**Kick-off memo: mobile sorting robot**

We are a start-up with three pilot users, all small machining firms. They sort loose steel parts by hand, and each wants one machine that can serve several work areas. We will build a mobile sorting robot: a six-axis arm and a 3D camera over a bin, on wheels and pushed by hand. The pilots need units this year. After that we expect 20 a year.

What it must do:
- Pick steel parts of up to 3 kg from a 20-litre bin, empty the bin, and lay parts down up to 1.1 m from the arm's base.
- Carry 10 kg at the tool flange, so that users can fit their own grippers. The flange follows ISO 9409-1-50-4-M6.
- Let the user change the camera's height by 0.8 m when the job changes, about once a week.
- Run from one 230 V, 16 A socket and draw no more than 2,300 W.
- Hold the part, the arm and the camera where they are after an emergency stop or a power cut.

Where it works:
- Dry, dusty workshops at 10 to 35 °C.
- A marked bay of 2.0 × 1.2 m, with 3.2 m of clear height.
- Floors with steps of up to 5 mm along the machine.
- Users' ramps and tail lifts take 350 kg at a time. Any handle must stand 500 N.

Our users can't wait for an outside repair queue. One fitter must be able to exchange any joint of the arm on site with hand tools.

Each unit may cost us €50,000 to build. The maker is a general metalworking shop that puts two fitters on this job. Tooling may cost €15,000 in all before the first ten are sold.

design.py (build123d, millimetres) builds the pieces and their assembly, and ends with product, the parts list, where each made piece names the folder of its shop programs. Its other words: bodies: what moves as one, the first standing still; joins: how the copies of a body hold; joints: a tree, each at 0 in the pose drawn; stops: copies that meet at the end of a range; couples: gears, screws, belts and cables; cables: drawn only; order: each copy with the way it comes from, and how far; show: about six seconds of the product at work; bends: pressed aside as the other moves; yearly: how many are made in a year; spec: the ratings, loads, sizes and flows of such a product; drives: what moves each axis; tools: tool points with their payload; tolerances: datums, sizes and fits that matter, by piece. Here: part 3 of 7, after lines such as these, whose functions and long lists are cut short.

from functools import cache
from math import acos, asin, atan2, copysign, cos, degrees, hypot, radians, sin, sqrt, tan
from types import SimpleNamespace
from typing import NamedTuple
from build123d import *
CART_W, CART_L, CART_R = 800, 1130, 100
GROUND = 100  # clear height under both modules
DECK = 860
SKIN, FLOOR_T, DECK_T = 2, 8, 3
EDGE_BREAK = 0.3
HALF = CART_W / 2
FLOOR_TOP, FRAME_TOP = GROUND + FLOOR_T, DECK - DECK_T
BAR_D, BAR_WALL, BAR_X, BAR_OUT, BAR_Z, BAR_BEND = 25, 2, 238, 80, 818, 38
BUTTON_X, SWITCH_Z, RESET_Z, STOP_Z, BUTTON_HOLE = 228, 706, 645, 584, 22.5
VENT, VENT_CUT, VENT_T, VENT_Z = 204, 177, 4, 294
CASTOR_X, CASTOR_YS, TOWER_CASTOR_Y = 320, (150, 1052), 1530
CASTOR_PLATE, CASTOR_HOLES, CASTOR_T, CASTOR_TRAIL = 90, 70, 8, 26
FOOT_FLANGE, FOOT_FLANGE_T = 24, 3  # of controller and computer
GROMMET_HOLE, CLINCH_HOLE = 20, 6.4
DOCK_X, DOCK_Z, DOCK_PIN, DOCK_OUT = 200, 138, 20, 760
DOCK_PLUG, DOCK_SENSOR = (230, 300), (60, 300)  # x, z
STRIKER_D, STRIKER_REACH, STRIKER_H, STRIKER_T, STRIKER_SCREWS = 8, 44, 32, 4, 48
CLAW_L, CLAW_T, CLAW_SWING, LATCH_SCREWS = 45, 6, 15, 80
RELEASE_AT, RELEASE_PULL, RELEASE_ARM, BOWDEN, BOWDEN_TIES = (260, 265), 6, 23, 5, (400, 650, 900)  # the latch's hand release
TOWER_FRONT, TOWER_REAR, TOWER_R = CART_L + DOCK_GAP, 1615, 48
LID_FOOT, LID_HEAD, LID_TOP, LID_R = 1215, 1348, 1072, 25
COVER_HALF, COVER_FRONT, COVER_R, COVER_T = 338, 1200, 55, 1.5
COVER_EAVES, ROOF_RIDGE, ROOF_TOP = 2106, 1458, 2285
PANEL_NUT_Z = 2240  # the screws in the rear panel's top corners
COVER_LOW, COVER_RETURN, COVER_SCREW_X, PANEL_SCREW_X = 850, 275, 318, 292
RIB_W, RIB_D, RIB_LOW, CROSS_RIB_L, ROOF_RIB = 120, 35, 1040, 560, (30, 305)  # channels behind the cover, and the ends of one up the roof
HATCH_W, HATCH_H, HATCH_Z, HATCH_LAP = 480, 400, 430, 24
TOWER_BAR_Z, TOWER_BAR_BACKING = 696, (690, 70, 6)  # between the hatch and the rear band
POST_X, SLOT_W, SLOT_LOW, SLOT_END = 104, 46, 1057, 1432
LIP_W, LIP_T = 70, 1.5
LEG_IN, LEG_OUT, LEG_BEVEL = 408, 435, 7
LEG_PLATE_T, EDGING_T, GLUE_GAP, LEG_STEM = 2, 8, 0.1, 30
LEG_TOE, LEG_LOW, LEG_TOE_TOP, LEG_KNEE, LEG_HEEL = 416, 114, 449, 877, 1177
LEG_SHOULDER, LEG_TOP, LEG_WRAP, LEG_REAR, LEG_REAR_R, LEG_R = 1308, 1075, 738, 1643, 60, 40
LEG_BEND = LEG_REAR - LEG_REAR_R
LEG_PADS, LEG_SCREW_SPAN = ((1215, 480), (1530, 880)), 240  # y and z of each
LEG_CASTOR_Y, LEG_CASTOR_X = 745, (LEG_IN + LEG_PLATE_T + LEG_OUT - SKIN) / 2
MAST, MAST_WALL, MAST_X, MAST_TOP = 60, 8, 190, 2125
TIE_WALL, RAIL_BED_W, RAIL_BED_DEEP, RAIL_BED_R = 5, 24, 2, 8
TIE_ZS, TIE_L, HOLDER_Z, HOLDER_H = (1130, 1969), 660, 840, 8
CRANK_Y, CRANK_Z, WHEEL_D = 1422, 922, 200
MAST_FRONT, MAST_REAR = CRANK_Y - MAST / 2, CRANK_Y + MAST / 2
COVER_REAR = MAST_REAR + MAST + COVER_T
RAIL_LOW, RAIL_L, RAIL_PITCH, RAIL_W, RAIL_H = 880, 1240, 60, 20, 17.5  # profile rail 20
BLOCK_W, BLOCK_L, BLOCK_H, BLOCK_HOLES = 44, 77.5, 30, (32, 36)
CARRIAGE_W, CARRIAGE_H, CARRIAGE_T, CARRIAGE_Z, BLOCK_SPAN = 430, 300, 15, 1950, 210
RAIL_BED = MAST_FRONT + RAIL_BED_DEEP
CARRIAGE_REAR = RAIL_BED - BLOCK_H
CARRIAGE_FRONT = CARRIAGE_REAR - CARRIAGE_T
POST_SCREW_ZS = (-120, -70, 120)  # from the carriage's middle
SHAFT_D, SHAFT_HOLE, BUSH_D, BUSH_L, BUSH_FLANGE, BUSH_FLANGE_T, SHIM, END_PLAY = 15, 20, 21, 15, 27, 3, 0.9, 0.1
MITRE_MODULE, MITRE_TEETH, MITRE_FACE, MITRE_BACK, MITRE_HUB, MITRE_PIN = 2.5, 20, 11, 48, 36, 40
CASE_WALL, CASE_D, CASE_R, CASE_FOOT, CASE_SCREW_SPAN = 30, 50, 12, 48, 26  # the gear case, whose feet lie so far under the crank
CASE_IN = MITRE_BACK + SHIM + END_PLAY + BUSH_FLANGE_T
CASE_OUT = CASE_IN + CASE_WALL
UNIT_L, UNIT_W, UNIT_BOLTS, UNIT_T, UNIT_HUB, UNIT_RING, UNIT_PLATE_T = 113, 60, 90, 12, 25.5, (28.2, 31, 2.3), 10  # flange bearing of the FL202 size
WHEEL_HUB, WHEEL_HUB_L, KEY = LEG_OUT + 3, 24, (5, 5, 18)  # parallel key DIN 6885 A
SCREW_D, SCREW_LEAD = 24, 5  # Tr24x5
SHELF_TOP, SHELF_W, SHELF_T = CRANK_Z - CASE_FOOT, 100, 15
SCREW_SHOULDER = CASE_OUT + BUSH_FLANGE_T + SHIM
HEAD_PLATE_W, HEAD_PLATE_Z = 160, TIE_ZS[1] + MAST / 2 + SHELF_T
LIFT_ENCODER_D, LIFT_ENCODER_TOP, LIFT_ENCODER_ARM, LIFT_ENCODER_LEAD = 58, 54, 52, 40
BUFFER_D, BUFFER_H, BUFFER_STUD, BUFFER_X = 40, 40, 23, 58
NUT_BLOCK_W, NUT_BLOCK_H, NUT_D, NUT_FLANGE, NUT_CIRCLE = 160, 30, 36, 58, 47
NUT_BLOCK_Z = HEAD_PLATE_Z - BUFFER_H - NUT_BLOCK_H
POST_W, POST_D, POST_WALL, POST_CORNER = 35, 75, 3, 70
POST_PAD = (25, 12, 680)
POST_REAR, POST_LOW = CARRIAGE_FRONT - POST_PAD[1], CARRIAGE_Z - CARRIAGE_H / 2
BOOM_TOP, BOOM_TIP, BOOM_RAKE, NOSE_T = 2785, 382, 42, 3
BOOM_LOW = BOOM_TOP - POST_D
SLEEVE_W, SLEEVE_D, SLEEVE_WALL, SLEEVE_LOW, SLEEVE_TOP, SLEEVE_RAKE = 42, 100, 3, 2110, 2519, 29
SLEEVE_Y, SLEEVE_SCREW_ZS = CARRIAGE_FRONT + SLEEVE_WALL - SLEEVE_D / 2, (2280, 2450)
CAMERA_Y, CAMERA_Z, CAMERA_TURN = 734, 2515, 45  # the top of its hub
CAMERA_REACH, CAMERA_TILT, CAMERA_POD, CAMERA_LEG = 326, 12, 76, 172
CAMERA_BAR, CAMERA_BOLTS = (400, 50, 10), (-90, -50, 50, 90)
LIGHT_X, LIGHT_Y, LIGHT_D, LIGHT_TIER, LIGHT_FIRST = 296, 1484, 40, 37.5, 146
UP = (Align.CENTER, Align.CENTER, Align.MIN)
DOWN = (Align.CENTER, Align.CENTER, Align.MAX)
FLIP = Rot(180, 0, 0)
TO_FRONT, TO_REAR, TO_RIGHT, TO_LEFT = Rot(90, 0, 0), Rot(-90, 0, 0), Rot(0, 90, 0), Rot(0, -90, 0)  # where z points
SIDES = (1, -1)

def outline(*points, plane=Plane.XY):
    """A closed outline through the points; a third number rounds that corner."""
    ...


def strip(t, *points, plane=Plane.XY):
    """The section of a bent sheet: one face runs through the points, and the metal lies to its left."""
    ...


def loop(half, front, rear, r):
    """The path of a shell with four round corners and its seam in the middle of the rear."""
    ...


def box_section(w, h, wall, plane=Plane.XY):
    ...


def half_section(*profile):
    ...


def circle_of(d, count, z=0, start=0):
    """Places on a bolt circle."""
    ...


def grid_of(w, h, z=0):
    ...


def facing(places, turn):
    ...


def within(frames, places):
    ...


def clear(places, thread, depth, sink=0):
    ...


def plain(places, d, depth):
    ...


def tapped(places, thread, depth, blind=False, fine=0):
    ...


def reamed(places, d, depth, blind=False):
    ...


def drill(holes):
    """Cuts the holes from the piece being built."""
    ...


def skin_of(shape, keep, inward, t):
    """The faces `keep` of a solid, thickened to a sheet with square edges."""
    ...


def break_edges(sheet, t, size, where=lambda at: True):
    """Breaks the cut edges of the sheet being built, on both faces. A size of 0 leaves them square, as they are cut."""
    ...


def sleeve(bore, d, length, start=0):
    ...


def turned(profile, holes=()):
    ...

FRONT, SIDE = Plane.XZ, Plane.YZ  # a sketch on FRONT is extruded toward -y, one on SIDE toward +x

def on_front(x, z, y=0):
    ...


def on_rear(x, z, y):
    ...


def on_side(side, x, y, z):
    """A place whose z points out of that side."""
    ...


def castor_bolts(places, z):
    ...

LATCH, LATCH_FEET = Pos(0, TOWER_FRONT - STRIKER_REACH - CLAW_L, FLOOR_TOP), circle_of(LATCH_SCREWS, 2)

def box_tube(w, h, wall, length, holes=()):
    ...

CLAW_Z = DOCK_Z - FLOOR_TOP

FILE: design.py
def dock_latch():
    """Its origin is on the floor, under the claw's axle. A spring shuts the claw; a solenoid opens it, and so does a Bowden cable."""
    with BuildPart() as case:
        with BuildSketch():
            RectangleRounded(LATCH_SCREWS - 16, 66, 4)
        extrude(amount=CLAW_Z + 12)
        with BuildSketch():
            RectangleRounded(LATCH_SCREWS + 18, 40, 4)
        extrude(amount=FOOT_FLANGE_T)
        with Locations((8, 16, CLAW_Z)):
            Box(40, 60, CLAW_T + 0.2, mode=Mode.SUBTRACT)
        with Locations((0, 0, CLAW_Z)):
            Cylinder(4.05, CLAW_T + 12.2, mode=Mode.SUBTRACT)
        with Locations(on_side(1, LATCH_SCREWS / 2 - 8, RELEASE_ARM, CLAW_Z)):  # the seat of the cable's casing
            Cylinder(5, 14, align=UP)
            Cylinder(BOWDEN / 2 + 0.1, 30, mode=Mode.SUBTRACT)
        drill(clear(facing(LATCH_FEET, Pos(0, 0, FOOT_FLANGE_T)), 6, FOOT_FLANGE_T))
    return case.part


def dock_claw():
    """The striker pushes its ramp aside; the pull then runs through the axle, and can't open it."""
    barb = CLAW_L + STRIKER_D / 2 + 0.2
    with BuildPart() as claw:
        shape = outline((-8, -8, 6), (16, -8, 6), (16, barb + 22, 3), (7, barb + 22), (-4, barb + 3), (-4, barb), (6, barb), (6, 12), (-8, 12, 4))
        extrude(shape, amount=CLAW_T / 2, both=True)
        Cylinder(4, CLAW_T + 12)
    return claw.part


RELEASE_ROD, RELEASE_COLLAR = -28, -22  # where the cable ends, and the underside of the collar that stops the knob


def release_sleeve():
    """Stands in the deck behind the plinth, and holds the other end of the casing"""
    bore, top = BOWDEN + 0.1, RELEASE_COLLAR + 3 + RELEASE_PULL
    chamber = (bore, top), (8.2, top), (8.2, RELEASE_COLLAR), (bore, RELEASE_COLLAR)
    return turned([(bore, -42), (11, -42), (11, -14), (12, -14), (12, 0), (18, 0), (18, 3, 1), (bore, 3), *chamber])


def release_knob():
    """Pulled up, it opens the latch without power"""
    collar = (BOWDEN, RELEASE_COLLAR), (8, RELEASE_COLLAR), (8, RELEASE_COLLAR + 3), (BOWDEN, RELEASE_COLLAR + 3)
    return turned([(0, RELEASE_ROD), (BOWDEN, RELEASE_ROD), *collar, (BOWDEN, 6), (10, 6), (10, 14), (22, 18), (22, 24, 2), (0, 24)])


STRIKER_FIXINGS = circle_of(STRIKER_SCREWS, 2)


def dock_striker():
    """An upright loop on a plate, along which the claw rides as the modules are levelled."""
    half = STRIKER_H / 2
    with BuildPart() as striker:
        with BuildLine(SIDE) as path:
            FilletPolyline((-half, 0), (-half, STRIKER_REACH), (half, STRIKER_REACH), (half, 0), radius=6)
        with BuildSketch():
            with Locations((0, -half)):
                Circle(STRIKER_D / 2)
        sweep(path=path.line)
        with BuildSketch():
            RectangleRounded(STRIKER_SCREWS + 20, STRIKER_H + 16, 5)
        extrude(amount=STRIKER_T)
        drill(clear(facing(STRIKER_FIXINGS, Pos(0, 0, STRIKER_T)), 6, STRIKER_T))
    return striker.part


LOUVRES, LOUVRE_PITCH, FILTER_DEEP = 11, 16, 24


def filter_grille():
    """Louvres over a filter mat; z points out of the panel, y up."""
    field, wall = VENT_CUT - 5, (VENT_CUT - 1) / 2
    with BuildPart() as catch_window:
        with Locations((wall - 1, 0, 0)):
            Box(2, 22, 20, align=DOWN)
    with BuildPart() as catch:  # a springy tongue in each wall snaps behind the panel
        barb = (wall - 1.4, -21), (wall, -21), (wall, -8), (wall + 1.1, -SKIN - 0.6), (wall + 1.1, -SKIN), (wall - 1.4, -SKIN)
        extrude(outline(*barb, plane=FRONT), amount=10, both=True)
    with BuildPart() as grille:
        with BuildSketch():
            RectangleRounded(VENT, VENT, 6)
        extrude(amount=VENT_T)
        Box(VENT_CUT - 1, VENT_CUT - 1, FILTER_DEEP, align=DOWN)
        Box(field, field, 2 * FILTER_DEEP, mode=Mode.SUBTRACT)
        with BuildSketch(SIDE):
            with GridLocations(LOUVRE_PITCH, 1, LOUVRES, 1):
                Polygon((-5, VENT_T), (-5, 1), (5, -10), (5, -6), (1, VENT_T), align=None)
        extrude(amount=field / 2, both=True)
        with BuildSketch(Plane.XY.offset(VENT_T)):  # the grip that opens it
            with Locations((0, field / 2)):
                add(outline((-38, 0), (-38, -22, 8), (-12, -38, 20), (12, -38, 20), (38, -22, 8), (38, 0)))
        extrude(amount=-3)
        with PolarLocations(0, 4):
            add(catch_window.part, mode=Mode.SUBTRACT)
            add(catch.part)
    return grille.part


def filter_mat():
    with BuildPart() as mat:
        with Locations((0, 0, -FILTER_DEEP)):
            Box(VENT_CUT - 5, VENT_CUT - 5, 10, align=UP)
    return mat.part


def fan():
    """A 120 mm fan on the back of its filter."""
    with BuildPart() as frame:
        with BuildSketch(Plane.XY.offset(-FILTER_DEEP)):
            Rectangle(VENT_CUT - 1, VENT_CUT - 1)
        extrude(amount=-2)
        with BuildSketch(Plane.XY.offset(-FILTER_DEEP)):
            RectangleRounded(120, 120, 6)
        extrude(amount=-40)
        Cylinder(58, 200, mode=Mode.SUBTRACT)
        with Locations((0, 0, -FILTER_DEEP - 40)):
            Cylinder(24, 34, align=UP)
            with PolarLocations(40, 4, 45):
                Box(40, 5, 3, align=UP)
        with Locations((0, 0, -FILTER_DEEP - 20)):
            with PolarLocations(38, 7):
                Box(34, 28, 1.5, rotation=(40, 0, 0))
    return frame.part


def castor_plate():
    with BuildPart() as plate:
        with BuildSketch(Plane.XY.offset(GROUND)):
            RectangleRounded(CASTOR_PLATE, CASTOR_PLATE, 10)
        extrude(amount=-CASTOR_T)
        with Locations((0, 0, GROUND - CASTOR_T)):
            Cylinder(34, 8, align=DOWN)
            Cylinder(20.1, 8, align=DOWN, mode=Mode.SUBTRACT)
        drill(clear(grid_of(CASTOR_HOLES, CASTOR_HOLES, GROUND), 8, CASTOR_T))
    return plate.part


def castor_body():
    """The swivelling shell, with the wheel at its front and the thumb wheel and pad at its rear."""
    top = GROUND - CASTOR_T - 8
    with BuildPart() as body:
        for z, length, width, y in ((12, 118, 92, CASTOR_TRAIL - 6), (46, 108, 86, CASTOR_TRAIL - 10), (68, 70, 68, 0)):
            with BuildSketch(Plane.XY.offset(z)):
                with Locations((0, y)):
                    Ellipse(width / 2, length / 2)
        loft()
        with Locations((0, 0, top)):  # the neck and the king pin
            Cylinder(33, top - 66, align=DOWN)
            Cylinder(20, 7.5, align=UP)
        with Locations((0, CASTOR_TRAIL, 52)):
            Box(110, 40, 18, mode=Mode.SUBTRACT)
            Cylinder(30, 12)
            Cylinder(8, 20)
        with Locations((0, CASTOR_TRAIL + 8, 0)):
            Cylinder(32, 12, align=UP)
        with Locations(Pos(0, -10, 34) * TO_RIGHT):
            Cylinder(30, 30)
    return body.part


# ---------------------------------------------------------------- tower: welded base and mast
TOWER_CASTORS = [Pos(side * CASTOR_X, TOWER_CASTOR_Y, 0) * Rot(0, 0, -90) for side in SIDES]
BASE_FRONT, BASE_CROSS_L, BASE_CROSS_WALL = TOWER_FRONT + SKIN, 660, 8
BASE_TUBE_L, MAST_LOW = TOWER_REAR - 15 - BASE_FRONT - MAST, FLOOR_TOP + MAST
RAIL_ZS = [RAIL_LOW + 20 + RAIL_PITCH * k for k in (*range(0, 16, 2), 17, 18, 20)]
TOWER_FLOOR_HOLES = tapped(castor_bolts(TOWER_CASTORS, GROUND), 8, FLOOR_T)


def make_tower_floor():
    with BuildPart() as floor:
        with BuildSketch(Plane.XY.offset(GROUND)):
            with Locations((0, (TOWER_FRONT + TOWER_REAR) / 2)):
                RectangleRounded(CART_W - 2 * SKIN, TOWER_REAR - TOWER_FRONT - 2 * SKIN, TOWER_R - SKIN)
        extrude(amount=FLOOR_T)
        drill(TOWER_FLOOR_HOLES)
    return floor.part


BASE_CROSS_HOLES = [
    hole for x, d in ((DOCK_X, 8), (STRIKER_SCREWS / 2, 6))
    for hole in tapped([on_front(0, BASE_CROSS_L / 2 + side * x, -MAST / 2) for side in SIDES], d, BASE_CROSS_WALL)
]
RAIL_THREADS = tapped([on_front(0, z - MAST_LOW, RAIL_BED_DEEP - MAST / 2) for z in RAIL_ZS], 5, MAST_WALL - RAIL_BED_DEEP)
MAST_L, RAIL_BED_START = MAST_TOP - MAST_LOW, RAIL_LOW - MAST_LOW - RAIL_BED_R - 2
MAST_HOLES = (
    plain([on_side(1, MAST / 2, 0, CRANK_Z - MAST_LOW)], SHAFT_HOLE, MAST) + tapped([on_side(1, MAST / 2, 0, HOLDER_Z - MAST_LOW)], 5, MAST_WALL)
)
TIE_HOLES = tapped([on_rear(0, TIE_L / 2 + side * x, MAST / 2) for side in SIDES for x in (COVER_SCREW_X, PANEL_SCREW_X)], 5, TIE_WALL)


def make_base_cross_tube():
    return box_tube(MAST, MAST, BASE_CROSS_WALL, BASE_CROSS_L, BASE_CROSS_HOLES)


def make_base_tube():
    return box_tube(MAST, MAST, TIE_WALL, BASE_TUBE_L)


def make_mast():
    """The beds of both rails are milled in one set-up after welding; each rail is pushed against the left edge of its bed."""
    with BuildPart() as mast:
        extrude(box_section(MAST, MAST, MAST_WALL), amount=MAST_L)
        with BuildSketch(FRONT.offset(MAST / 2)):
            with Locations((-RAIL_W / 2, RAIL_BED_START)):
                RectangleRounded(RAIL_BED_W, MAST_L, RAIL_BED_R, align=Align.MIN)
        extrude(amount=-RAIL_BED_DEEP, mode=Mode.SUBTRACT)
        drill(RAIL_THREADS + MAST_HOLES)
    return mast.part

def make_mast_tie():
    return box_tube(MAST, MAST, TIE_WALL, TIE_L, TIE_HOLES)


BUFFERS = circle_of(2 * BUFFER_X, 2)
CASE_SCREWS = facing(grid_of(CASE_IN + CASE_OUT, CASE_SCREW_SPAN), FLIP)
SHELF_HOLES = plain(within([Pos(0, 0, -SHELF_T)], CASE_SCREWS), 11, SHELF_T)


def make_shelf():
    """Wide enough for the 5 kN of a hand that cranks on against the buffers. Its wide holes let the gear case line up with the screw."""
    end = (CASE_OUT, -SHELF_W / 2), (MAST_X - MAST / 2, -MAST / 2), (MAST_X - MAST / 2, MAST / 2), (CASE_OUT, SHELF_W / 2)
    with BuildPart() as shelf:
        extrude(outline(*end, *[(-x, -y) for x, y in end]), amount=-SHELF_T)
        drill(SHELF_HOLES)
    return shelf.part


HEAD_PLATE_SCREWS = within([Pos(0, MAST - 12, 0)], BUFFERS)
HEAD_PAD_HOLES = tapped(HEAD_PLATE_SCREWS, 10, SHELF_T)
HEAD_PLATE_HOLES = reamed([FLIP], BUSH_D, SHELF_T) + tapped(facing(BUFFERS, FLIP), 8, SHELF_T) + tapped([Pos(0, LIFT_ENCODER_ARM, 0) * FLIP], 5, SHELF_T)


def make_head_pad():
    """On the upper tie, for the threads of the head plate."""
    with BuildPart() as pad:
        with Locations((0, MAST, 0)):
            Box(HEAD_PLATE_W, MAST, SHELF_T, align=DOWN)
        drill(HEAD_PAD_HOLES)
    return pad.part


def make_head_plate():
    with BuildPart() as plate:
        with BuildSketch():
            with Locations((0, MAST / 2)):
                RectangleRounded(HEAD_PLATE_W, MAST + 50, 10)
        extrude(amount=SHELF_T)
        drill(HEAD_PLATE_HOLES + plain(facing(HEAD_PLATE_SCREWS, FLIP), 12, SHELF_T))
    return plate.part


def lift_encoder():
    """Counts the lead screw's turns, with or without power. Its springy arm is screwed to the head plate, which is z = 0."""
    with BuildPart() as case:
        revolve(half_section((22.1, 12), (LIFT_ENCODER_D, 12), (LIFT_ENCODER_D, LIFT_ENCODER_TOP, 2), (0, LIFT_ENCODER_TOP), (0, 33), (22.1, 33)), Axis.Z)
        extrude(strip(1, (20, 11.5), (36, 11.5, 1), (36, 0, 2), (LIFT_ENCODER_ARM + 8, 0), plane=SIDE), amount=10, both=True)
        with Locations(Pos(0, 0, LIFT_ENCODER_LEAD) * TO_RIGHT):
            Cylinder(6, LIFT_ENCODER_D / 2 + 12, align=UP)
        drill(clear([Pos(0, LIFT_ENCODER_ARM, 1)], 5, 1))
    return case.part


HUB_SCREW = on_front(0, 7, -SHAFT_D / 2 - 6)
HUB_THREAD = tapped([HUB_SCREW * Pos(0, 0, 1.5)], 4, 8)


def lift_encoder_hub():
    return turned([(SHAFT_D - 0.04, 3), (30, 3), (30, 11), (22, 11), (22, 32), (SHAFT_D - 0.04, 32)], HUB_THREAD)


def cable_holder():
    """A saddle on a stud, with its tie drawn tight; the cable runs along y."""
    with BuildPart() as holder:
        with BuildSketch(FRONT):
            add(outline((-6, 0), (6, 0), (6, 13, 5), (-6, 13, 5)))
            with Locations((0, HOLDER_H)):
                Circle(3.05, mode=Mode.SUBTRACT)
        extrude(amount=5, both=True)
        Cylinder(2.5, 6, align=DOWN)
    return holder.part


# ---------------------------------------------------------------- tower: lower housing and legs
def lid_path(drop=0):
    """The lid's underside, from the front ledge over the slope to the rear."""
    low, high = DECK - SKIN - drop, LID_TOP - SKIN - drop
    return (TOWER_FRONT - 5, low), (LID_FOOT, low, LID_R), (LID_HEAD, high, LID_R), (TOWER_REAR + 5, high)


def under(path):
    """All that lies under a path drawn on the side."""
    with BuildPart() as room:
        extrude(outline(*path, (path[-1][0], 0), (path[0][0], 0), plane=SIDE), amount=CART_W, both=True)
    return room.part


LEG_FIXINGS = [(y, z + k * LEG_SCREW_SPAN / 2) for y, z in LEG_PADS for k in SIDES]
LEG_SCREWS = [on_side(-side, SKIN - HALF, y, z) for side in SIDES for y, z in LEG_FIXINGS]
HATCH, STRIKER = on_rear(0, HATCH_Z, TOWER_REAR), on_front(0, DOCK_Z, TOWER_FRONT)
HATCH_SCREWS = grid_of(HATCH_W + HATCH_LAP, HATCH_H + HATCH_LAP)
TOWER_BAR_SCREWS = [on_front(side * BAR_X, TOWER_BAR_Z, TOWER_REAR - SKIN) for side in SIDES]


def make_lower_housing(edge_break=EDGE_BREAK):
    with BuildPart() as shell:
        extrude(strip(SKIN, *loop(HALF, TOWER_FRONT, TOWER_REAR, TOWER_R), plane=Plane.XY.offset(GROUND)), amount=LID_TOP)
        add(under(lid_path()), mode=Mode.INTERSECT)
        with BuildSketch(Plane(HATCH)):
            RectangleRounded(HATCH_W, HATCH_H, 20)
        extrude(amount=-SKIN, mode=Mode.SUBTRACT)
        drill(
            clear([on_front(side * DOCK_X, DOCK_Z, TOWER_FRONT) for side in SIDES], 8, SKIN) + plain([on_front(*DOCK_PLUG, TOWER_FRONT)], 32.5, SKIN)
            + plain(LEG_SCREWS, 10, SKIN) + plain([on_side(1, HALF, CRANK_Y, CRANK_Z)], SHAFT_HOLE, SKIN)
            + plain(within([HATCH], HATCH_SCREWS), CLINCH_HOLE, SKIN) + plain(within([STRIKER], STRIKER_FIXINGS), 8, SKIN)
            + clear(TOWER_BAR_SCREWS, 8, SKIN)
        )
        break_edges(shell, SKIN, edge_break, lambda at: at.Z < DECK - 2 * SKIN)  # the top edge is welded to the lid
    return shell.part


def make_tower_bar_backing():
    """Carries the push bar's pull to the housing's rear corners."""
    w, h, t = TOWER_BAR_BACKING
    with BuildPart() as plate:
        with Locations((0, TOWER_REAR - SKIN, TOWER_BAR_Z)):
            Box(w, t, h, align=(Align.CENTER, Align.MAX, Align.CENTER))
        drill(plain(facing(TOWER_BAR_SCREWS, Pos(0, 0, t)), 10, t))
    return plate.part


def make_hatch(edge_break=EDGE_BREAK):
    """Behind it lie the legs' screws, the dock plug and the camera's cable."""
    with BuildPart() as hatch:
        with BuildSketch():
            RectangleRounded(HATCH_W + 2 * HATCH_LAP, HATCH_H + 2 * HATCH_LAP, 12)
            with Locations(*HATCH_SCREWS):
                Circle(3.25, mode=Mode.SUBTRACT)
        extrude(amount=COVER_T)
        break_edges(hatch, COVER_T, edge_break)
    return hatch.part


def cover_plan(grow, rear):
    half, r = COVER_HALF + grow, COVER_R + grow
    return outline((-half, rear), (-half, COVER_FRONT - grow, r), (half, COVER_FRONT - grow, r), (half, rear))


def facing_up(face):
    return face.normal_at().Z > 0.1


def make_housing_lid(edge_break=EDGE_BREAK):
    with BuildPart() as form:
        with BuildSketch():
            with Locations((0, (TOWER_FRONT + TOWER_REAR) / 2)):
                RectangleRounded(CART_W, TOWER_REAR - TOWER_FRONT, TOWER_R)
            add(cover_plan(1, COVER_REAR + 1), mode=Mode.SUBTRACT)
        extrude(amount=LID_TOP)
        add(under(lid_path()), mode=Mode.INTERSECT)
    with BuildPart() as lid:
        add(skin_of(form.part, facing_up, False, SKIN))
        with Locations((0, TOWER_FRONT, DECK)):  # a seam in the ledge lets both arms be rolled; it is welded shut
            Box(0.8, 2 * (LID_FOOT - TOWER_FRONT), 20, mode=Mode.SUBTRACT)
        break_edges(lid, SKIN, edge_break)
    return lid.part


# The leg's edge, from the rear band over the shoulder and round the toe, back to the band.
LEG_EDGE = (
    (LEG_BEND, LEG_TOP), (LEG_SHOULDER, LEG_TOP, LEG_R), (LEG_KNEE, LEG_TOE_TOP, LEG_R), (LEG_TOE, LEG_TOE_TOP, LEG_R),
    (LEG_TOE, LEG_LOW, LEG_R), (LEG_HEEL, LEG_LOW, LEG_R), (LEG_BEND, LEG_WRAP),
)
LEG_W, LEG_RIM_W, LEG_PAD_T = LEG_OUT - LEG_IN, LEG_OUT - SKIN - LEG_IN - LEG_PLATE_T, LEG_IN - HALF
LEG_PAD_HOLES = tapped([on_side(1, LEG_PAD_T, 0, k * LEG_SCREW_SPAN / 2) for k in SIDES], 8, LEG_PAD_T)
LEG_NUT, LEG_NUT_Z = (LEG_RIM_W, 40, 30), LEG_LOW + EDGING_T + GLUE_GAP + SKIN
LEG_NUT_HOLES = tapped([FLIP], 12, LEG_NUT[2])


def leg_border(more=0):
    """What the edging takes of a leg's outline."""
    return strip(EDGING_T + GLUE_GAP + more, *LEG_EDGE, plane=SIDE)


def make_leg_plate():
    """The flat pieces of a leg run from x = 0 to their thickness, and serve both sides."""
    with BuildPart() as plate:
        extrude(outline(*LEG_EDGE, plane=SIDE), amount=LEG_PLATE_T)
        extrude(leg_border(), amount=LEG_PLATE_T, mode=Mode.SUBTRACT)
        drill(plain([on_side(1, LEG_PLATE_T, CRANK_Y, CRANK_Z)], SHAFT_HOLE, LEG_PLATE_T))
        drill(plain([on_side(1, LEG_PLATE_T, y, z) for y, z in LEG_FIXINGS], 10, LEG_PLATE_T))
    return plate.part


def make_leg_rim():
    with BuildPart() as rim:
        extrude(leg_border(SKIN), amount=LEG_RIM_W)
        extrude(leg_border(), amount=LEG_RIM_W, mode=Mode.SUBTRACT)
        drill(plain([Pos(LEG_RIM_W / 2, LEG_CASTOR_Y, LEG_NUT_Z)], 12.5, SKIN))
    return rim.part


EDGING_HOLES = plain([Pos(LEG_W / 2, LEG_CASTOR_Y, LEG_LOW) * FLIP], 13, EDGING_T)


def make_leg_edging():
    """A bevelled strip, bent round the rim and bonded to it, flush with both faces."""
    with BuildPart() as edging:
        with BuildLine(SIDE) as path:
            FilletPolyline(*[corner[:2] for corner in LEG_EDGE], radius=LEG_R)
        with BuildSketch(FRONT.offset(-LEG_BEND)) as bar:
            with Locations((0, LEG_TOP)):
                Rectangle(LEG_W, EDGING_T, align=(Align.MIN, Align.MAX))
            chamfer(bar.vertices().group_by(Axis.Y)[-1], LEG_BEVEL)
        sweep(path=path.line)
        drill(EDGING_HOLES)
    return edging.part


def leg_skin(side, edge_break):
    """The outer face, which goes on round the corner as half of the rear band."""
    path = (LEG_OUT, LEG_TOE), (LEG_OUT, LEG_REAR, LEG_REAR_R), (0.5, LEG_REAR)
    with BuildPart() as skin:
        extrude(strip(SKIN, *path), amount=LEG_TOP)
        extrude(outline(*LEG_EDGE[1:], (LEG_REAR, LEG_WRAP), (LEG_REAR, LEG_TOP), plane=SIDE), amount=LEG_OUT + 1, mode=Mode.INTERSECT)
        extrude(leg_border(), amount=LEG_OUT + 1, mode=Mode.SUBTRACT)
        low = lambda at: at.Y > LEG_BEND and at.Z < LEG_WRAP + SKIN  # the band's lower edge, whose inner side is welded to its lip
        break_edges(skin, SKIN, edge_break, lambda at: not low(at))
        break_edges(skin, SKIN, edge_break, lambda at: low(at) and at.Y > LEG_REAR - SKIN / 2)
        if side > 0:
            drill(plain([on_side(1, LEG_OUT, CRANK_Y, CRANK_Z)], SHAFT_HOLE, SKIN))
        else:
            mirror(about=Plane.YZ, mode=Mode.REPLACE)
    return skin.part


def make_right_leg_skin(edge_break=EDGE_BREAK):
    return leg_skin(1, edge_break)


def make_left_leg_skin(edge_break=EDGE_BREAK):
    return leg_skin(-1, edge_break)


def make_band_lip():
    """Closes the rear band against the housing, above and below."""
    outer, front, rear = LEG_OUT - SKIN, LEG_BEND - 1, LEG_REAR - SKIN
    inner = (0.5, TOWER_REAR + 1), (LEG_IN, TOWER_REAR + 1, TOWER_REAR - LEG_BEND), (LEG_IN, front)
    with BuildPart() as lip:
        extrude(outline((outer, front), (outer, rear, LEG_REAR_R - SKIN), (0.5, rear), *inner), amount=SKIN / 2, both=True)
        split(bisect_by=FRONT.offset(-LEG_BEND - 0.5), keep=Keep.BOTTOM)
    return lip.part


def make_leg_pad():
    with BuildPart() as pad:
        with BuildSketch(SIDE):
            RectangleRounded(40, LEG_SCREW_SPAN + 40, 5)
        extrude(amount=LEG_PAD_T)
        drill(LEG_PAD_HOLES)
    return pad.part


def make_leg_nut():
    with BuildPart() as nut:
        Box(*LEG_NUT, align=UP)
        drill(LEG_NUT_HOLES)
    return nut.part


def leg_castor():
    """A small levelling castor on an M12 stem; its body trails toward -x."""
    trail = -22
    with BuildPart() as castor:
        with Locations((0, 0, LEG_LOW)):
            Cylinder(6, LEG_STEM, align=UP)
            Cylinder(10, LEG_LOW - 94, align=DOWN)
        with BuildSketch(Plane.XY.offset(94)):
            with Locations((trail + 4, 0)):
                RectangleRounded(62, 62, 12)
        extrude(amount=-48)
        with Locations((trail, 0, 0)):
            Cylinder(27, 46, align=UP)
            Cone(32, 28, 20, align=UP)
    return castor.part


# ---------------------------------------------------------------- tower: cover
ROOF_SLOPE = degrees(atan2(ROOF_TOP - COVER_EAVES, ROOF_RIDGE - COVER_FRONT))
ROOF_PATH = (
    (COVER_FRONT - 5, COVER_EAVES - COVER_T - 5 * tan(radians(ROOF_SLOPE))), (ROOF_RIDGE, ROOF_TOP - COVER_T, 20), (COVER_REAR + 5, ROOF_TOP - COVER_T)
)
COVER_SCREWS, PANEL_SCREWS = [
    [on_rear(side * x, z, y) for z in heights for side in SIDES]
    for x, y, heights in ((COVER_SCREW_X, COVER_REAR, TIE_ZS), (PANEL_SCREW_X, COVER_REAR + COVER_T, (*TIE_ZS, PANEL_NUT_Z)))
]
ROOF_UNDER = Pos(0, COVER_FRONT, COVER_EAVES - COVER_T) * Rot(ROOF_SLOPE, 0, 0)  # y runs up the slope


def make_tower_cover(edge_break=EDGE_BREAK):
    r = 2 * COVER_T
    plan = (
        (-COVER_RETURN, COVER_REAR), (-COVER_HALF, COVER_REAR, r), (-COVER_HALF, COVER_FRONT, COVER_R), (COVER_HALF, COVER_FRONT, COVER_R),
        (COVER_HALF, COVER_REAR, r), (COVER_RETURN, COVER_REAR),
    )
    hem = (COVER_FRONT - 5, COVER_LOW), (COVER_FRONT + COVER_R + 5, COVER_LOW), (MAST_FRONT, LID_TOP - 15), (COVER_REAR + 5, LID_TOP - 15)
    with BuildPart() as form:
        extrude(outline(*plan, (0, COVER_REAR + 4)), amount=ROOF_TOP)
        add(under(ROOF_PATH), mode=Mode.INTERSECT)
        add(under(hem), mode=Mode.SUBTRACT)
    with BuildPart() as cover:
        add(skin_of(form.part, lambda face: abs(face.normal_at().Z) < 0.01 and face.center().Y < COVER_REAR + 0.1, True, COVER_T))
        with BuildSketch(FRONT.offset(-COVER_FRONT)):
            with Locations((0, SLOT_LOW + ROOF_TOP / 2)):
                with GridLocations(2 * POST_X, 1, 2, 1):
                    SlotOverall(ROOF_TOP, SLOT_W, rotation=90)
        extrude(amount=-COVER_T, mode=Mode.SUBTRACT)
        drill(plain(COVER_SCREWS + PANEL_SCREWS[:4], 6.5, 2 * COVER_T) + plain(PANEL_SCREWS[4:], CLINCH_HOLE, 2 * COVER_T))
        break_edges(cover, COVER_T, edge_break)
    return cover.part


def up_the_roof(y):
    return (y - COVER_FRONT) / cos(radians(ROOF_SLOPE))


def make_tower_roof(edge_break=EDGE_BREAK):
    with BuildPart() as form:
        extrude(cover_plan(0, COVER_REAR + COVER_T), amount=ROOF_TOP)
        add(under(ROOF_PATH), mode=Mode.INTERSECT)
    with BuildPart() as roof:
        add(skin_of(form.part, facing_up, False, COVER_T))
        with BuildSketch(Plane(ROOF_UNDER)):
            with GridLocations(2 * POST_X, 1, 2, 1):
                SlotOverall(2 * up_the_roof(SLOT_END), SLOT_W, rotation=90)
        extrude(amount=5, both=True, mode=Mode.SUBTRACT)
        drill(plain([Pos(LIGHT_X, LIGHT_Y, ROOF_TOP)], BUTTON_HOLE, COVER_T))
        break_edges(roof, COVER_T, edge_break)
    return roof.part


def rib(length):
    """A channel along z, whose two edges are stitch-welded to the sheet at y = 0."""
    half, r = RIB_W / 2, 2 * COVER_T
    with BuildPart() as channel:
        extrude(strip(COVER_T, (half, 0), (half, RIB_D, r), (-half, RIB_D, r), (-half, 0)), amount=length, dir=(0, 0, 1))
    return channel.part


def make_cover_rib():
    """With the strip between the slots it makes a closed box, which gives 0.2 mm under a push of 200 N."""
    return rib(COVER_EAVES - 2 * COVER_T - RIB_LOW)


def make_cross_rib():
    return rib(CROSS_RIB_L)


def make_roof_rib():
    return rib(ROOF_RIB[1] - ROOF_RIB[0])


def make_rear_panel(edge_break=EDGE_BREAK):
    low, high, half = LID_TOP + 3, ROOF_TOP - COVER_T - 1, PANEL_SCREW_X + 14
    with BuildPart() as panel:
        extrude(outline((-half, low, 3), (half, low, 3), (half, high, 3), (-half, high, 3), plane=FRONT.offset(-COVER_REAR)), amount=-COVER_T)
        drill(plain(PANEL_SCREWS, 6.5, COVER_T))
        break_edges(panel, COVER_T, edge_break)
    return panel.part


def make_slot_lip():
    """A slit rubber strip behind a slot, with a window for the post; the boom pushes its two lips aside."""
    back, end = COVER_FRONT + COVER_T, (ROOF_UNDER * Pos(0, up_the_roof(SLOT_END) + 12, 0)).position
    eaves = (ROOF_UNDER * Pos(0, up_the_roof(back), 0)).position.Z
    front, rear = up_the_roof(SLEEVE_Y - SLEEVE_D / 2 - 2), up_the_roof(SLEEVE_Y + SLEEVE_D / 2 + 5)
    with BuildPart() as lip:
        extrude(strip(LIP_T, (end.Y, end.Z), (back, eaves, 2 * LIP_T), (back, SLOT_LOW - 12), plane=SIDE), amount=LIP_W / 2, both=True)
        with BuildSketch(Plane(ROOF_UNDER)):
            with Locations((0, front)):
                Rectangle(SLEEVE_W + 2, rear - front, align=(Align.CENTER, Align.MIN))
        extrude(amount=-2 * LIP_T, mode=Mode.SUBTRACT)
        with Locations((0, SLEEVE_Y, SLOT_LOW + 20)):
            Box(1, CART_L, ROOF_TOP, align=(Align.CENTER, Align.MAX, Align.MIN), mode=Mode.SUBTRACT)
    return lip.part


def light_body():
    """Foot, stem and housing of the stack light, with a ring between its tiers."""
    top = LIGHT_FIRST + 3 * LIGHT_TIER
    rings = [(d, LIGHT_FIRST + k * LIGHT_TIER + z) for k in range(3) for d, z in ((LIGHT_D, 3), (20, 3), (20, LIGHT_TIER - 3), (LIGHT_D, LIGHT_TIER - 3))]
    return turned([
        (0, -14), (22, -14), (22, 0), (58, 0), (58, 6, 2), (38, 6), (34, 45), (10, 45), (10, 96), (30, 100), (LIGHT_D, 112), (20, 112),
        (20, LIGHT_FIRST - 3), (LIGHT_D, LIGHT_FIRST - 3), *rings, (LIGHT_D, top + 4, 1), (0, top + 4),
    ])


def light_tier():
    return sleeve(20, LIGHT_D, LIGHT_TIER - 6, 3)


def light_collar():
    return sleeve(20, LIGHT_D, LIGHT_FIRST - 115, 112)


# ---------------------------------------------------------------- tower: lift
RAIL_SEAT = 9  # under the heads of the rail's screws
BLOCK_THREADS = tapped([on_front(p.position.X, p.position.Y, -BLOCK_H) for p in grid_of(*BLOCK_HOLES)], 5, 6)
BLOCK_PLACES = [Pos(side * MAST_X, RAIL_BED, CARRIAGE_Z + k * BLOCK_SPAN / 2) for k in SIDES for side in SIDES]


def rail_section(play):
    w, h, waist = RAIL_W / 2 + play, RAIL_H + play, RAIL_W / 2 - 2.5 + play
    side = [(w, 0), (w, -5), (waist, -7.5), (waist, -10), (w, -12.5), (w, -h)]
    return outline(*side, *[(-x, y) for x, y in side[::-1]])


def profile_rail():
    holes = [on_front(0, 20 + RAIL_PITCH * k, -RAIL_H) for k in range(RAIL_L // RAIL_PITCH + 1)]
    with BuildPart() as rail:
        extrude(rail_section(0), amount=RAIL_L)
        drill(plain(holes, 9.5, RAIL_H - RAIL_SEAT))
        drill(plain(holes, 6, RAIL_H))
    return rail.part


def rail_block():
    with BuildPart() as block:
        with Locations((0, -BLOCK_H, 0)):
            Box(BLOCK_W, BLOCK_H - 4.6, BLOCK_L, align=(Align.CENTER, Align.MIN, Align.CENTER))
        extrude(rail_section(0.05), amount=BLOCK_L, both=True, mode=Mode.SUBTRACT)
        drill(BLOCK_THREADS)
    return block.part


BLOCK_SCREWS = [Pos(0, -CARRIAGE_T, 0) * block * hole.place for block in BLOCK_PLACES for hole in BLOCK_THREADS]
NUT_BLOCK_XS = (-55, -25, 25, 55)
NUT_BLOCK_SCREWS = [on_front(x, NUT_BLOCK_Z + NUT_BLOCK_H / 2, CARRIAGE_FRONT) for x in NUT_BLOCK_XS]
POST_SCREWS = [on_rear(side * POST_X, CARRIAGE_Z + z, CARRIAGE_REAR) for side in SIDES for z in POST_SCREW_ZS]
CARRIAGE_HOLES = clear(BLOCK_SCREWS, 5, CARRIAGE_T) + clear(NUT_BLOCK_SCREWS, 6, CARRIAGE_T) + clear(POST_SCREWS, 8, CARRIAGE_T)


def make_carriage_plate():
    with BuildPart() as plate:
        with BuildSketch(FRONT.offset(-CARRIAGE_REAR)):
            with Locations((0, CARRIAGE_Z)):
                RectangleRounded(CARRIAGE_W, CARRIAGE_H, 10)
                with GridLocations(1, 170, 1, 2):
                    RectangleRounded(130, 70, 20, mode=Mode.SUBTRACT)
        extrude(amount=CARRIAGE_T)
        drill(CARRIAGE_HOLES)
    return plate.part


NUT_BLOCK_FRONT, NUT_BLOCK_REAR, NUT_BORE = CARRIAGE_REAR - CRANK_Y, 28, NUT_D + 0.5
NUT_SCREWS = facing(circle_of(NUT_CIRCLE, 4, 0, 45), FLIP)
NUT_BLOCK_HOLES = tapped(NUT_SCREWS, 5, 12, blind=True) + tapped([on_front(x, NUT_BLOCK_H / 2, NUT_BLOCK_FRONT) for x in NUT_BLOCK_XS], 6, 15, blind=True)


def make_nut_block():
    with BuildPart() as block:
        with Locations((0, NUT_BLOCK_FRONT, 0)):
            Box(NUT_BLOCK_W, NUT_BLOCK_REAR - NUT_BLOCK_FRONT, NUT_BLOCK_H, align=(Align.CENTER, Align.MIN, Align.MIN))
        Cylinder(NUT_BORE / 2, NUT_BLOCK_H, align=UP, mode=Mode.SUBTRACT)
        drill(NUT_BLOCK_HOLES)
    return block.part


def lead_nut():
    profile = [(SCREW_D + 0.2, -10), (NUT_FLANGE, -10, 0.5), (NUT_FLANGE, 0), (NUT_D, 0), (NUT_D, NUT_BLOCK_H, 1), (SCREW_D + 0.2, NUT_BLOCK_H)]
    return turned(profile, clear(within([Pos(0, 0, -10)], NUT_SCREWS), 5, 10))


def cross_pin_hole(d):
    """Through a mitre gear's hub and its shaft; z = 0 is the apex of the gears."""
    return plain([on_front(0, MITRE_PIN, -d / 2)], 5, d)


def lead_screw():
    end, journal = HEAD_PLATE_Z - CRANK_Z - 5, SHAFT_D - 0.04
    profile = [
        (0, 20), (journal, 20, 0.5), (journal, SCREW_SHOULDER), (SCREW_D, SCREW_SHOULDER), (SCREW_D, end, 2), (journal, end),
        (journal, end + 48, 0.5), (0, end + 48),
    ]
    return turned(profile, cross_pin_hole(SHAFT_D))


CASE_BORES = [Pos(0, 0, CASE_OUT), on_side(1, CASE_OUT, 0, 0)]
CASE_HOLES = (
    reamed(CASE_BORES, BUSH_D, CASE_WALL) + tapped(within(CASE_BORES[:1], BUFFERS), 8, BUFFER_STUD + 1, blind=True)
    + tapped(within([Pos(0, 0, -CASE_FOOT)], CASE_SCREWS), 8, 20, blind=True)
)


def make_gear_case():
    """One piece carries the bushes of both mitre gears, whose apex is the origin, so that no weld has a say in their mesh.
    The screw stands on the flange of the top bush, whose friction and the thread's hold the lift three times over."""
    outside = (-CASE_OUT, -CASE_FOOT), (-CASE_OUT, CASE_OUT), (CASE_OUT, CASE_OUT), (CASE_OUT, -CASE_FOOT)
    inside = (CASE_IN, -CASE_FOOT), (CASE_IN, CASE_IN, CASE_R), (-CASE_IN, CASE_IN, CASE_R), (-CASE_IN, -CASE_FOOT)
    with BuildPart() as case:
        extrude(outline(*outside, *inside, plane=FRONT), amount=CASE_D / 2, both=True)
        drill(CASE_HOLES)
    return case.part


def gear_shim():
    """The packs under the screw's shoulder and behind the crank's gear set the backlash; the third takes up the screw's end play."""
    return sleeve(SHAFT_D, 21, SHIM)


def flanged_bush():
    """Sold 0.04 over its housing's bore."""
    return turned([
        (SHAFT_D + 0.03, BUSH_FLANGE_T), (SHAFT_D + 0.03, BUSH_FLANGE_T - BUSH_L), (BUSH_D + 0.04, BUSH_FLANGE_T - BUSH_L, 0.4), (BUSH_D + 0.04, 0),
        (BUSH_FLANGE, 0), (BUSH_FLANGE, BUSH_FLANGE_T),
    ])


def buffer():
    """A pair gives about 14 mm under 5 kN; metal meets metal only after 25."""
    return turned([(0, -BUFFER_STUD), (8, -BUFFER_STUD, 0.8), (8, 0), (BUFFER_D, 0), (BUFFER_D, BUFFER_H, 2), (0, BUFFER_H)])


def mitre_gear():
    """The apex of its pitch cone is the origin."""
    radius = MITRE_MODULE * MITRE_TEETH / 2
    cone, inner = radius * sqrt(2), 1 - MITRE_FACE / (radius * sqrt(2))
    involute = lambda r: tan(a := acos(min(cone * cos(radians(20)) / r, 1))) - a
    flank = [(r * sin(a := (1.57 * MITRE_MODULE - 0.3) / (2 * cone) + involute(cone) - involute(r)), r * cos(a) - cone)
             for r in [cone + k * MITRE_MODULE for k in (-1.6, -0.8, -0.3, 0.3, 1)]]
    tooth = flank + [(-x, y) for x, y in flank[::-1]]
    root = 1.25 * MITRE_MODULE / sqrt(2)
    with BuildPart() as one:
        for share in (1, inner):
            with BuildSketch(Plane((radius * share, 0, radius * share), x_dir=(0, 1, 0), z_dir=(-1, 0, -1))):
                Polygon(*[(x * share, y * share) for x, y in tooth], align=None)
        loft()
    with BuildPart() as gear:
        heel, toe = (2 * (radius - root), radius + root), (2 * inner * (radius - root), inner * (radius + root))
        revolve(half_section((SHAFT_D, toe[1] + 2), (toe[0] - 4, toe[1] + 2), toe, heel, (MITRE_HUB, heel[1] + heel[0] / 2 - MITRE_HUB / 2),
                             (MITRE_HUB, MITRE_BACK), (SHAFT_D, MITRE_BACK)), Axis.Z)
        with PolarLocations(0, MITRE_TEETH):
            add(one.part)
        drill(cross_pin_hole(MITRE_HUB))
    return gear.part


CRANK_END, KEY_AT = WHEEL_HUB + WHEEL_HUB_L, WHEEL_HUB + WHEEL_HUB_L / 2
CRANK_PROFILE = [(0, 22), (SHAFT_D - 0.04, 22, 0.8), (SHAFT_D - 0.04, CRANK_END, 0.5), (0, CRANK_END)]
CRANK_HOLES = cross_pin_hole(SHAFT_D) + tapped([Pos(0, 0, CRANK_END)], 5, 11, blind=True)
KEY_FLOOR = SHAFT_D / 2 - 3
UNIT_SCREWS = circle_of(UNIT_BOLTS, 2)
UNIT_PLATE_HOLES = tapped(UNIT_SCREWS, 10, UNIT_PLATE_T)
UNIT_GRUB = on_front(0, sum(UNIT_RING[1:]) - 4.8, -UNIT_RING[0] / 2)
UNIT_THREAD = tapped([UNIT_GRUB], 6, (UNIT_RING[0] - SHAFT_D) / 2 + 0.7)


def make_crank_bearing_plate():
    """On the housing's wall, for the threads of the bearing unit."""
    with BuildPart() as plate:
        with BuildSketch():
            RectangleRounded(UNIT_L + 7, UNIT_W, 8)
            Circle(SHAFT_D, mode=Mode.SUBTRACT)
        extrude(amount=-UNIT_PLATE_T)
        drill(UNIT_PLATE_HOLES)
    return plate.part


def crank_bearing():
    """Its insert swivels and its screws have play, so it follows the shaft that the gear case has placed."""
    with BuildPart() as housing:
        with BuildSketch():
            Circle(UNIT_W / 2)
            with Locations(*UNIT_SCREWS):
                Circle((UNIT_L - UNIT_BOLTS) / 2)
            make_hull()
        extrude(amount=UNIT_T)
        Cone(UNIT_W / 2, UNIT_W / 2 - 3, UNIT_HUB, align=UP)
        drill(plain([Pos(0, 0, UNIT_HUB)], UNIT_RING[0] + 0.1, UNIT_HUB) + plain(within([Pos(0, 0, UNIT_T)], UNIT_SCREWS), 12, UNIT_T))
    return housing.part


def crank_bearing_ring():
    d, length, start = UNIT_RING
    return turned([(SHAFT_D, start), (d, start, 0.6), (d, start + length, 0.6), (SHAFT_D, start + length)], UNIT_THREAD)


def key_sketch():
    with BuildSketch(SIDE.offset(KEY_FLOOR)) as sketch:
        with Locations((0, KEY_AT)):
            SlotOverall(KEY[2], KEY[0], rotation=90)
    return sketch.sketch


def make_crank_shaft():
    with BuildPart() as shaft:
        revolve(half_section(*CRANK_PROFILE), Axis.Z)
        extrude(key_sketch(), amount=KEY[1], mode=Mode.SUBTRACT)
        drill(CRANK_HOLES)
    return shaft.part


def wheel_key():
    with BuildPart() as key:
        extrude(key_sketch(), amount=KEY[1])
    return key.part


GRIP_R, WHEEL_FACE = 80, 52
WHEEL_GRUB = on_side(1, KEY_FLOOR + KEY[1] + 12, 0, 6)  # it bears on the key
GRIP_AT, GRIP_STUD = Pos(0, GRIP_R + 2, WHEEL_FACE), 12
WHEEL_HUB_THREAD, WHEEL_THREADS = tapped([WHEEL_GRUB * Pos(0, 0, 0.5)], 5, 12.5), tapped([GRIP_AT], 8, GRIP_STUD + 1)
WHEEL_NECK, WEB_BACK, WEB_FRONT = 30, 10, 18  # where the hub clamps the wheel


def wheel_hub():
    """Its springs clamp the wheel's web between two flanges, and let it slip before the lift is overloaded."""
    with BuildPart() as hub:
        revolve(half_section(
            (SHAFT_D, 0), (44, 0), (44, WEB_BACK), (WHEEL_NECK, WEB_BACK), (WHEEL_NECK, WEB_FRONT), (44, WEB_FRONT), (44, WHEEL_HUB_L),
            (SHAFT_D, WHEEL_HUB_L),
        ), Axis.Z)
        Box(KEY_FLOOR + KEY[1] + 0.3, KEY[0] + 0.03, WHEEL_HUB_L, align=(Align.MIN, Align.CENTER, Align.MIN), mode=Mode.SUBTRACT)
        drill(WHEEL_HUB_THREAD)
    return hub.part


def handwheel():
    """A dished disc with six round bosses inside its rim; z = 0 is the back of its hub."""
    with BuildPart() as wheel:
        revolve(half_section(
            (WHEEL_NECK + 0.2, WEB_BACK), (48, WEB_BACK), (WHEEL_D - 30, 20), (WHEEL_D, 28, 4), (WHEEL_D, WHEEL_FACE, 4),
            (WHEEL_D - 30, WHEEL_FACE, 2), (WHEEL_D - 36, 28), (52, WEB_FRONT), (WHEEL_NECK + 0.2, WEB_FRONT),
        ), Axis.Z)
        with Locations((0, 0, 24)):
            with PolarLocations(GRIP_R + 2, 6, 90):
                Cylinder(12, WHEEL_FACE - 24, align=UP)
        drill(WHEEL_THREADS)
    return wheel.part


def wheel_grip():
    return turned([(0, -GRIP_STUD), (8, -GRIP_STUD, 0.8), (8, 0), (22, 0), (20, 14), (27, 88), (33, 94), (33, 102, 3), (0, 102)])


# ---------------------------------------------------------------- tower: boom and camera
MITRE = 22.5
POST_Y, BEAM_Z = POST_REAR - POST_D / 2, BOOM_TOP - POST_D / 2
KNEE_CUT = POST_CORNER - POST_D * (1 - sqrt(0.5))  # on the centre line
POST_L, KNEE_L = BEAM_Z - KNEE_CUT - POST_LOW, KNEE_CUT * sqrt(2)
BEAM_L = POST_Y - KNEE_CUT - BOOM_TIP - POST_D / 2 * tan(radians(BOOM_RAKE))
CAMERA_LEAD_Y = 900  # where the cable enters the left beam
BEAM_HOLES = plain([on_side(1, POST_W / 2, 0, POST_Y - KNEE_CUT - CAMERA_LEAD_Y)], GROMMET_HOLE, POST_WALL)
POST_PAD_HOLES = (
    tapped([on_rear(0, CARRIAGE_H / 2 + z, POST_PAD[1] / 2) for z in POST_SCREW_ZS], 8, POST_PAD[1])
    + tapped([on_rear(0, z - POST_LOW, POST_PAD[1] / 2) for z in SLEEVE_SCREW_ZS], 5, POST_PAD[1])
)
SLEEVE_HOLES = clear([on_rear(0, z - SLEEVE_LOW, SLEEVE_D / 2) for z in SLEEVE_SCREW_ZS], 5, SLEEVE_WALL)


def mitred_tube(w, d, wall, length, start, end, holes=()):
    """Along z. Each end rises by the tangent of its angle toward +y."""
    with BuildPart() as tube:
        extrude(box_section(w, d, wall, Plane.XY.offset(-d)), amount=length + 2 * d)
        split(bisect_by=Plane(Rot(start, 0, 0)), keep=Keep.TOP)
        split(bisect_by=Plane(Pos(0, 0, length) * Rot(end, 0, 0)), keep=Keep.BOTTOM)
        if holes:
            drill(holes)
    return tube.part


def make_post():
    return mitred_tube(POST_W, POST_D, POST_WALL, POST_L, 0, MITRE)


def make_post_knee():
    return mitred_tube(POST_W, POST_D, POST_WALL, KNEE_L, -MITRE, MITRE)


def make_left_beam():
    return mitred_tube(POST_W, POST_D, POST_WALL, BEAM_L, -MITRE, BOOM_RAKE, BEAM_HOLES)


def make_right_beam():
    return mitred_tube(POST_W, POST_D, POST_WALL, BEAM_L, -MITRE, BOOM_RAKE)


def make_post_pad():
    with BuildPart() as pad:
        Box(*POST_PAD, align=UP)
        drill(POST_PAD_HOLES)
    return pad.part


def make_post_sleeve():
    with BuildPart() as tube:
        add(mitred_tube(SLEEVE_W, SLEEVE_D, SLEEVE_WALL, SLEEVE_TOP - SLEEVE_LOW, 0, SLEEVE_RAKE, SLEEVE_HOLES))
        fillet(tube.faces().sort_by(Axis.Z)[-1].edges(), EDGE_BREAK)
    return tube.part


BOOM_GAP = 2 * POST_X - POST_W
NOSE_H = POST_D / cos(radians(BOOM_RAKE)) - 4
BOOM_TIE, CAMERA_PLATE_L, CAMERA_PLATE_T = (BOOM_GAP, 34, 5), 190, 6
CAMERA = Pos(0, CAMERA_Y, CAMERA_Z) * Rot(0, 0, CAMERA_TURN)
CAMERA_LEG_TOP = BOOM_LOW - CAMERA_BAR[2] - CAMERA_Z
CAMERA_BAR_SCREWS = [Pos(side * CAMERA_LEG + k * 14, 0, CAMERA_BAR[2]) for side in SIDES for k in SIDES]

CAMERA_BAR_HOLES = tapped([Pos(x, 0, CAMERA_BAR[2]) for x in CAMERA_BOLTS], 8, CAMERA_BAR[2]) + clear(CAMERA_BAR_SCREWS, 6, CAMERA_BAR[2], 2.24 * 6 + 0.4)
CAMERA_PLATE_SCREWS = [Rot(0, 0, CAMERA_TURN) * Pos(x, 0, CAMERA_PLATE_T) for x in CAMERA_BOLTS]


def make_boom_nose():
    with BuildPart() as nose:
        Box(2 * POST_X + POST_W, NOSE_H, NOSE_T, align=UP)
    return nose.part


def make_boom_tie():
    with BuildPart() as tie:
        Box(*BOOM_TIE, align=DOWN)
    return tie.part


def make_camera_plate():
    with BuildPart() as plate:
        Box(BOOM_GAP, CAMERA_PLATE_L, CAMERA_PLATE_T, align=UP)
        drill(plain(CAMERA_PLATE_SCREWS, 9.5, CAMERA_PLATE_T))
    return plate.part


def make_camera_bar():
    with BuildPart() as bar:
        Box(*CAMERA_BAR, align=UP)
        chamfer(bar.edges().filter_by(Axis.Z, reverse=True), EDGE_BREAK)
        drill(CAMERA_BAR_HOLES)
    return bar.part


def projector():
    """The camera's parts stand on the top of its hub, with x along its two legs."""
    w, d, h = 152, 132, 158
    with BuildPart() as case:
        end = (-d / 2, 0), (d / 2, 0), (d / 2, h - 30, 4), (d / 2 - 22, h, 4), (22 - d / 2, h, 4), (-d / 2, h - 30, 4)
        extrude(outline(*end, plane=SIDE), amount=w / 2, both=True)
        chamfer([e for e in case.edges() if abs(e.center().X) > w / 2 - 0.1 and e.center().Z > 1], 3)
        with BuildSketch(FRONT.offset(d / 2)):  # seams, the label's frame, the socket and its screws
            with Locations((0, 112)):
                Rectangle(w, 2)
            with Locations((0, 96)):
                Rectangle(56, 34)
                Rectangle(53, 31, mode=Mode.SUBTRACT)
            with Locations((25, 30)):  # the sockets' cover
                RectangleRounded(84, 52, 3)
                RectangleRounded(81, 49, 1.5, mode=Mode.SUBTRACT)
            with Locations((18, 32)):
                Circle(10)
                SlotOverall(34, 6, rotation=90)
            with Locations((-10, 62), (62, 62), (-38, 10), (-10, 11), (60, 11)):
                Circle(4)
        extrude(amount=-3, mode=Mode.SUBTRACT)
        with BuildSketch(Plane.XY.offset(h - 3)):  # seams of the lid
            with GridLocations(54.5, 1, 2, 1):
                Rectangle(1.5, d)
        extrude(amount=3, mode=Mode.SUBTRACT)
        with Locations(on_front(44, 32, -d / 2)):
            Cylinder(10, 5, align=UP)
        with Locations(*[on_side(side, w / 2, 0, 70) for side in SIDES]):  # cooling slots
            with GridLocations(1, 14, 1, 6):
                Box(80, 6, 3, align=DOWN, mode=Mode.SUBTRACT)
    return case.part


def camera_hub():
    with BuildPart() as hub:
        wing = [(-150, -26), (-76, -66), (76, -66), (150, -26)]
        extrude(outline(*wing, *[(-x, -y) for x, y in wing]), amount=-16)
        Box(122, 122, 68, align=DOWN)
        with BuildSketch(Plane.XY.offset(-16)):
            with PolarLocations(61, 4):
                Rectangle(28, 100)
        extrude(amount=-60, mode=Mode.SUBTRACT)
        Cylinder(52, 74, align=DOWN)
        with Locations((0, 0, -74)):  # the projector's window
            Cylinder(40, 6, align=UP, mode=Mode.SUBTRACT)
        with Locations(*[(side * x, 0, 0) for side in SIDES for x in (88, 104)]):  # ribs of the wings
            Box(7, 90, 14, align=UP)
        edge = [Vector(wing[2]) + (Vector(wing[3]) - Vector(wing[2])) * k / 5 for k in range(1, 5)]
        with Locations(*[(u * at.X, v * at.Y, -8) for at in edge for u in SIDES for v in SIDES]):  # pockets along their edges
            Box(8, 16, 10, mode=Mode.SUBTRACT)
        with Locations(*within(circle_of(0, 4), [on_front(x, -42, -46) for x in (22, 33)])):  # screws of the outriggers
            Cylinder(4, 24, mode=Mode.SUBTRACT)
    return hub.part


CAMERA_LEG_THREADS = tapped([Pos(CAMERA_LEG + k * 14, 0, CAMERA_LEG_TOP) for k in SIDES], 6, 14)
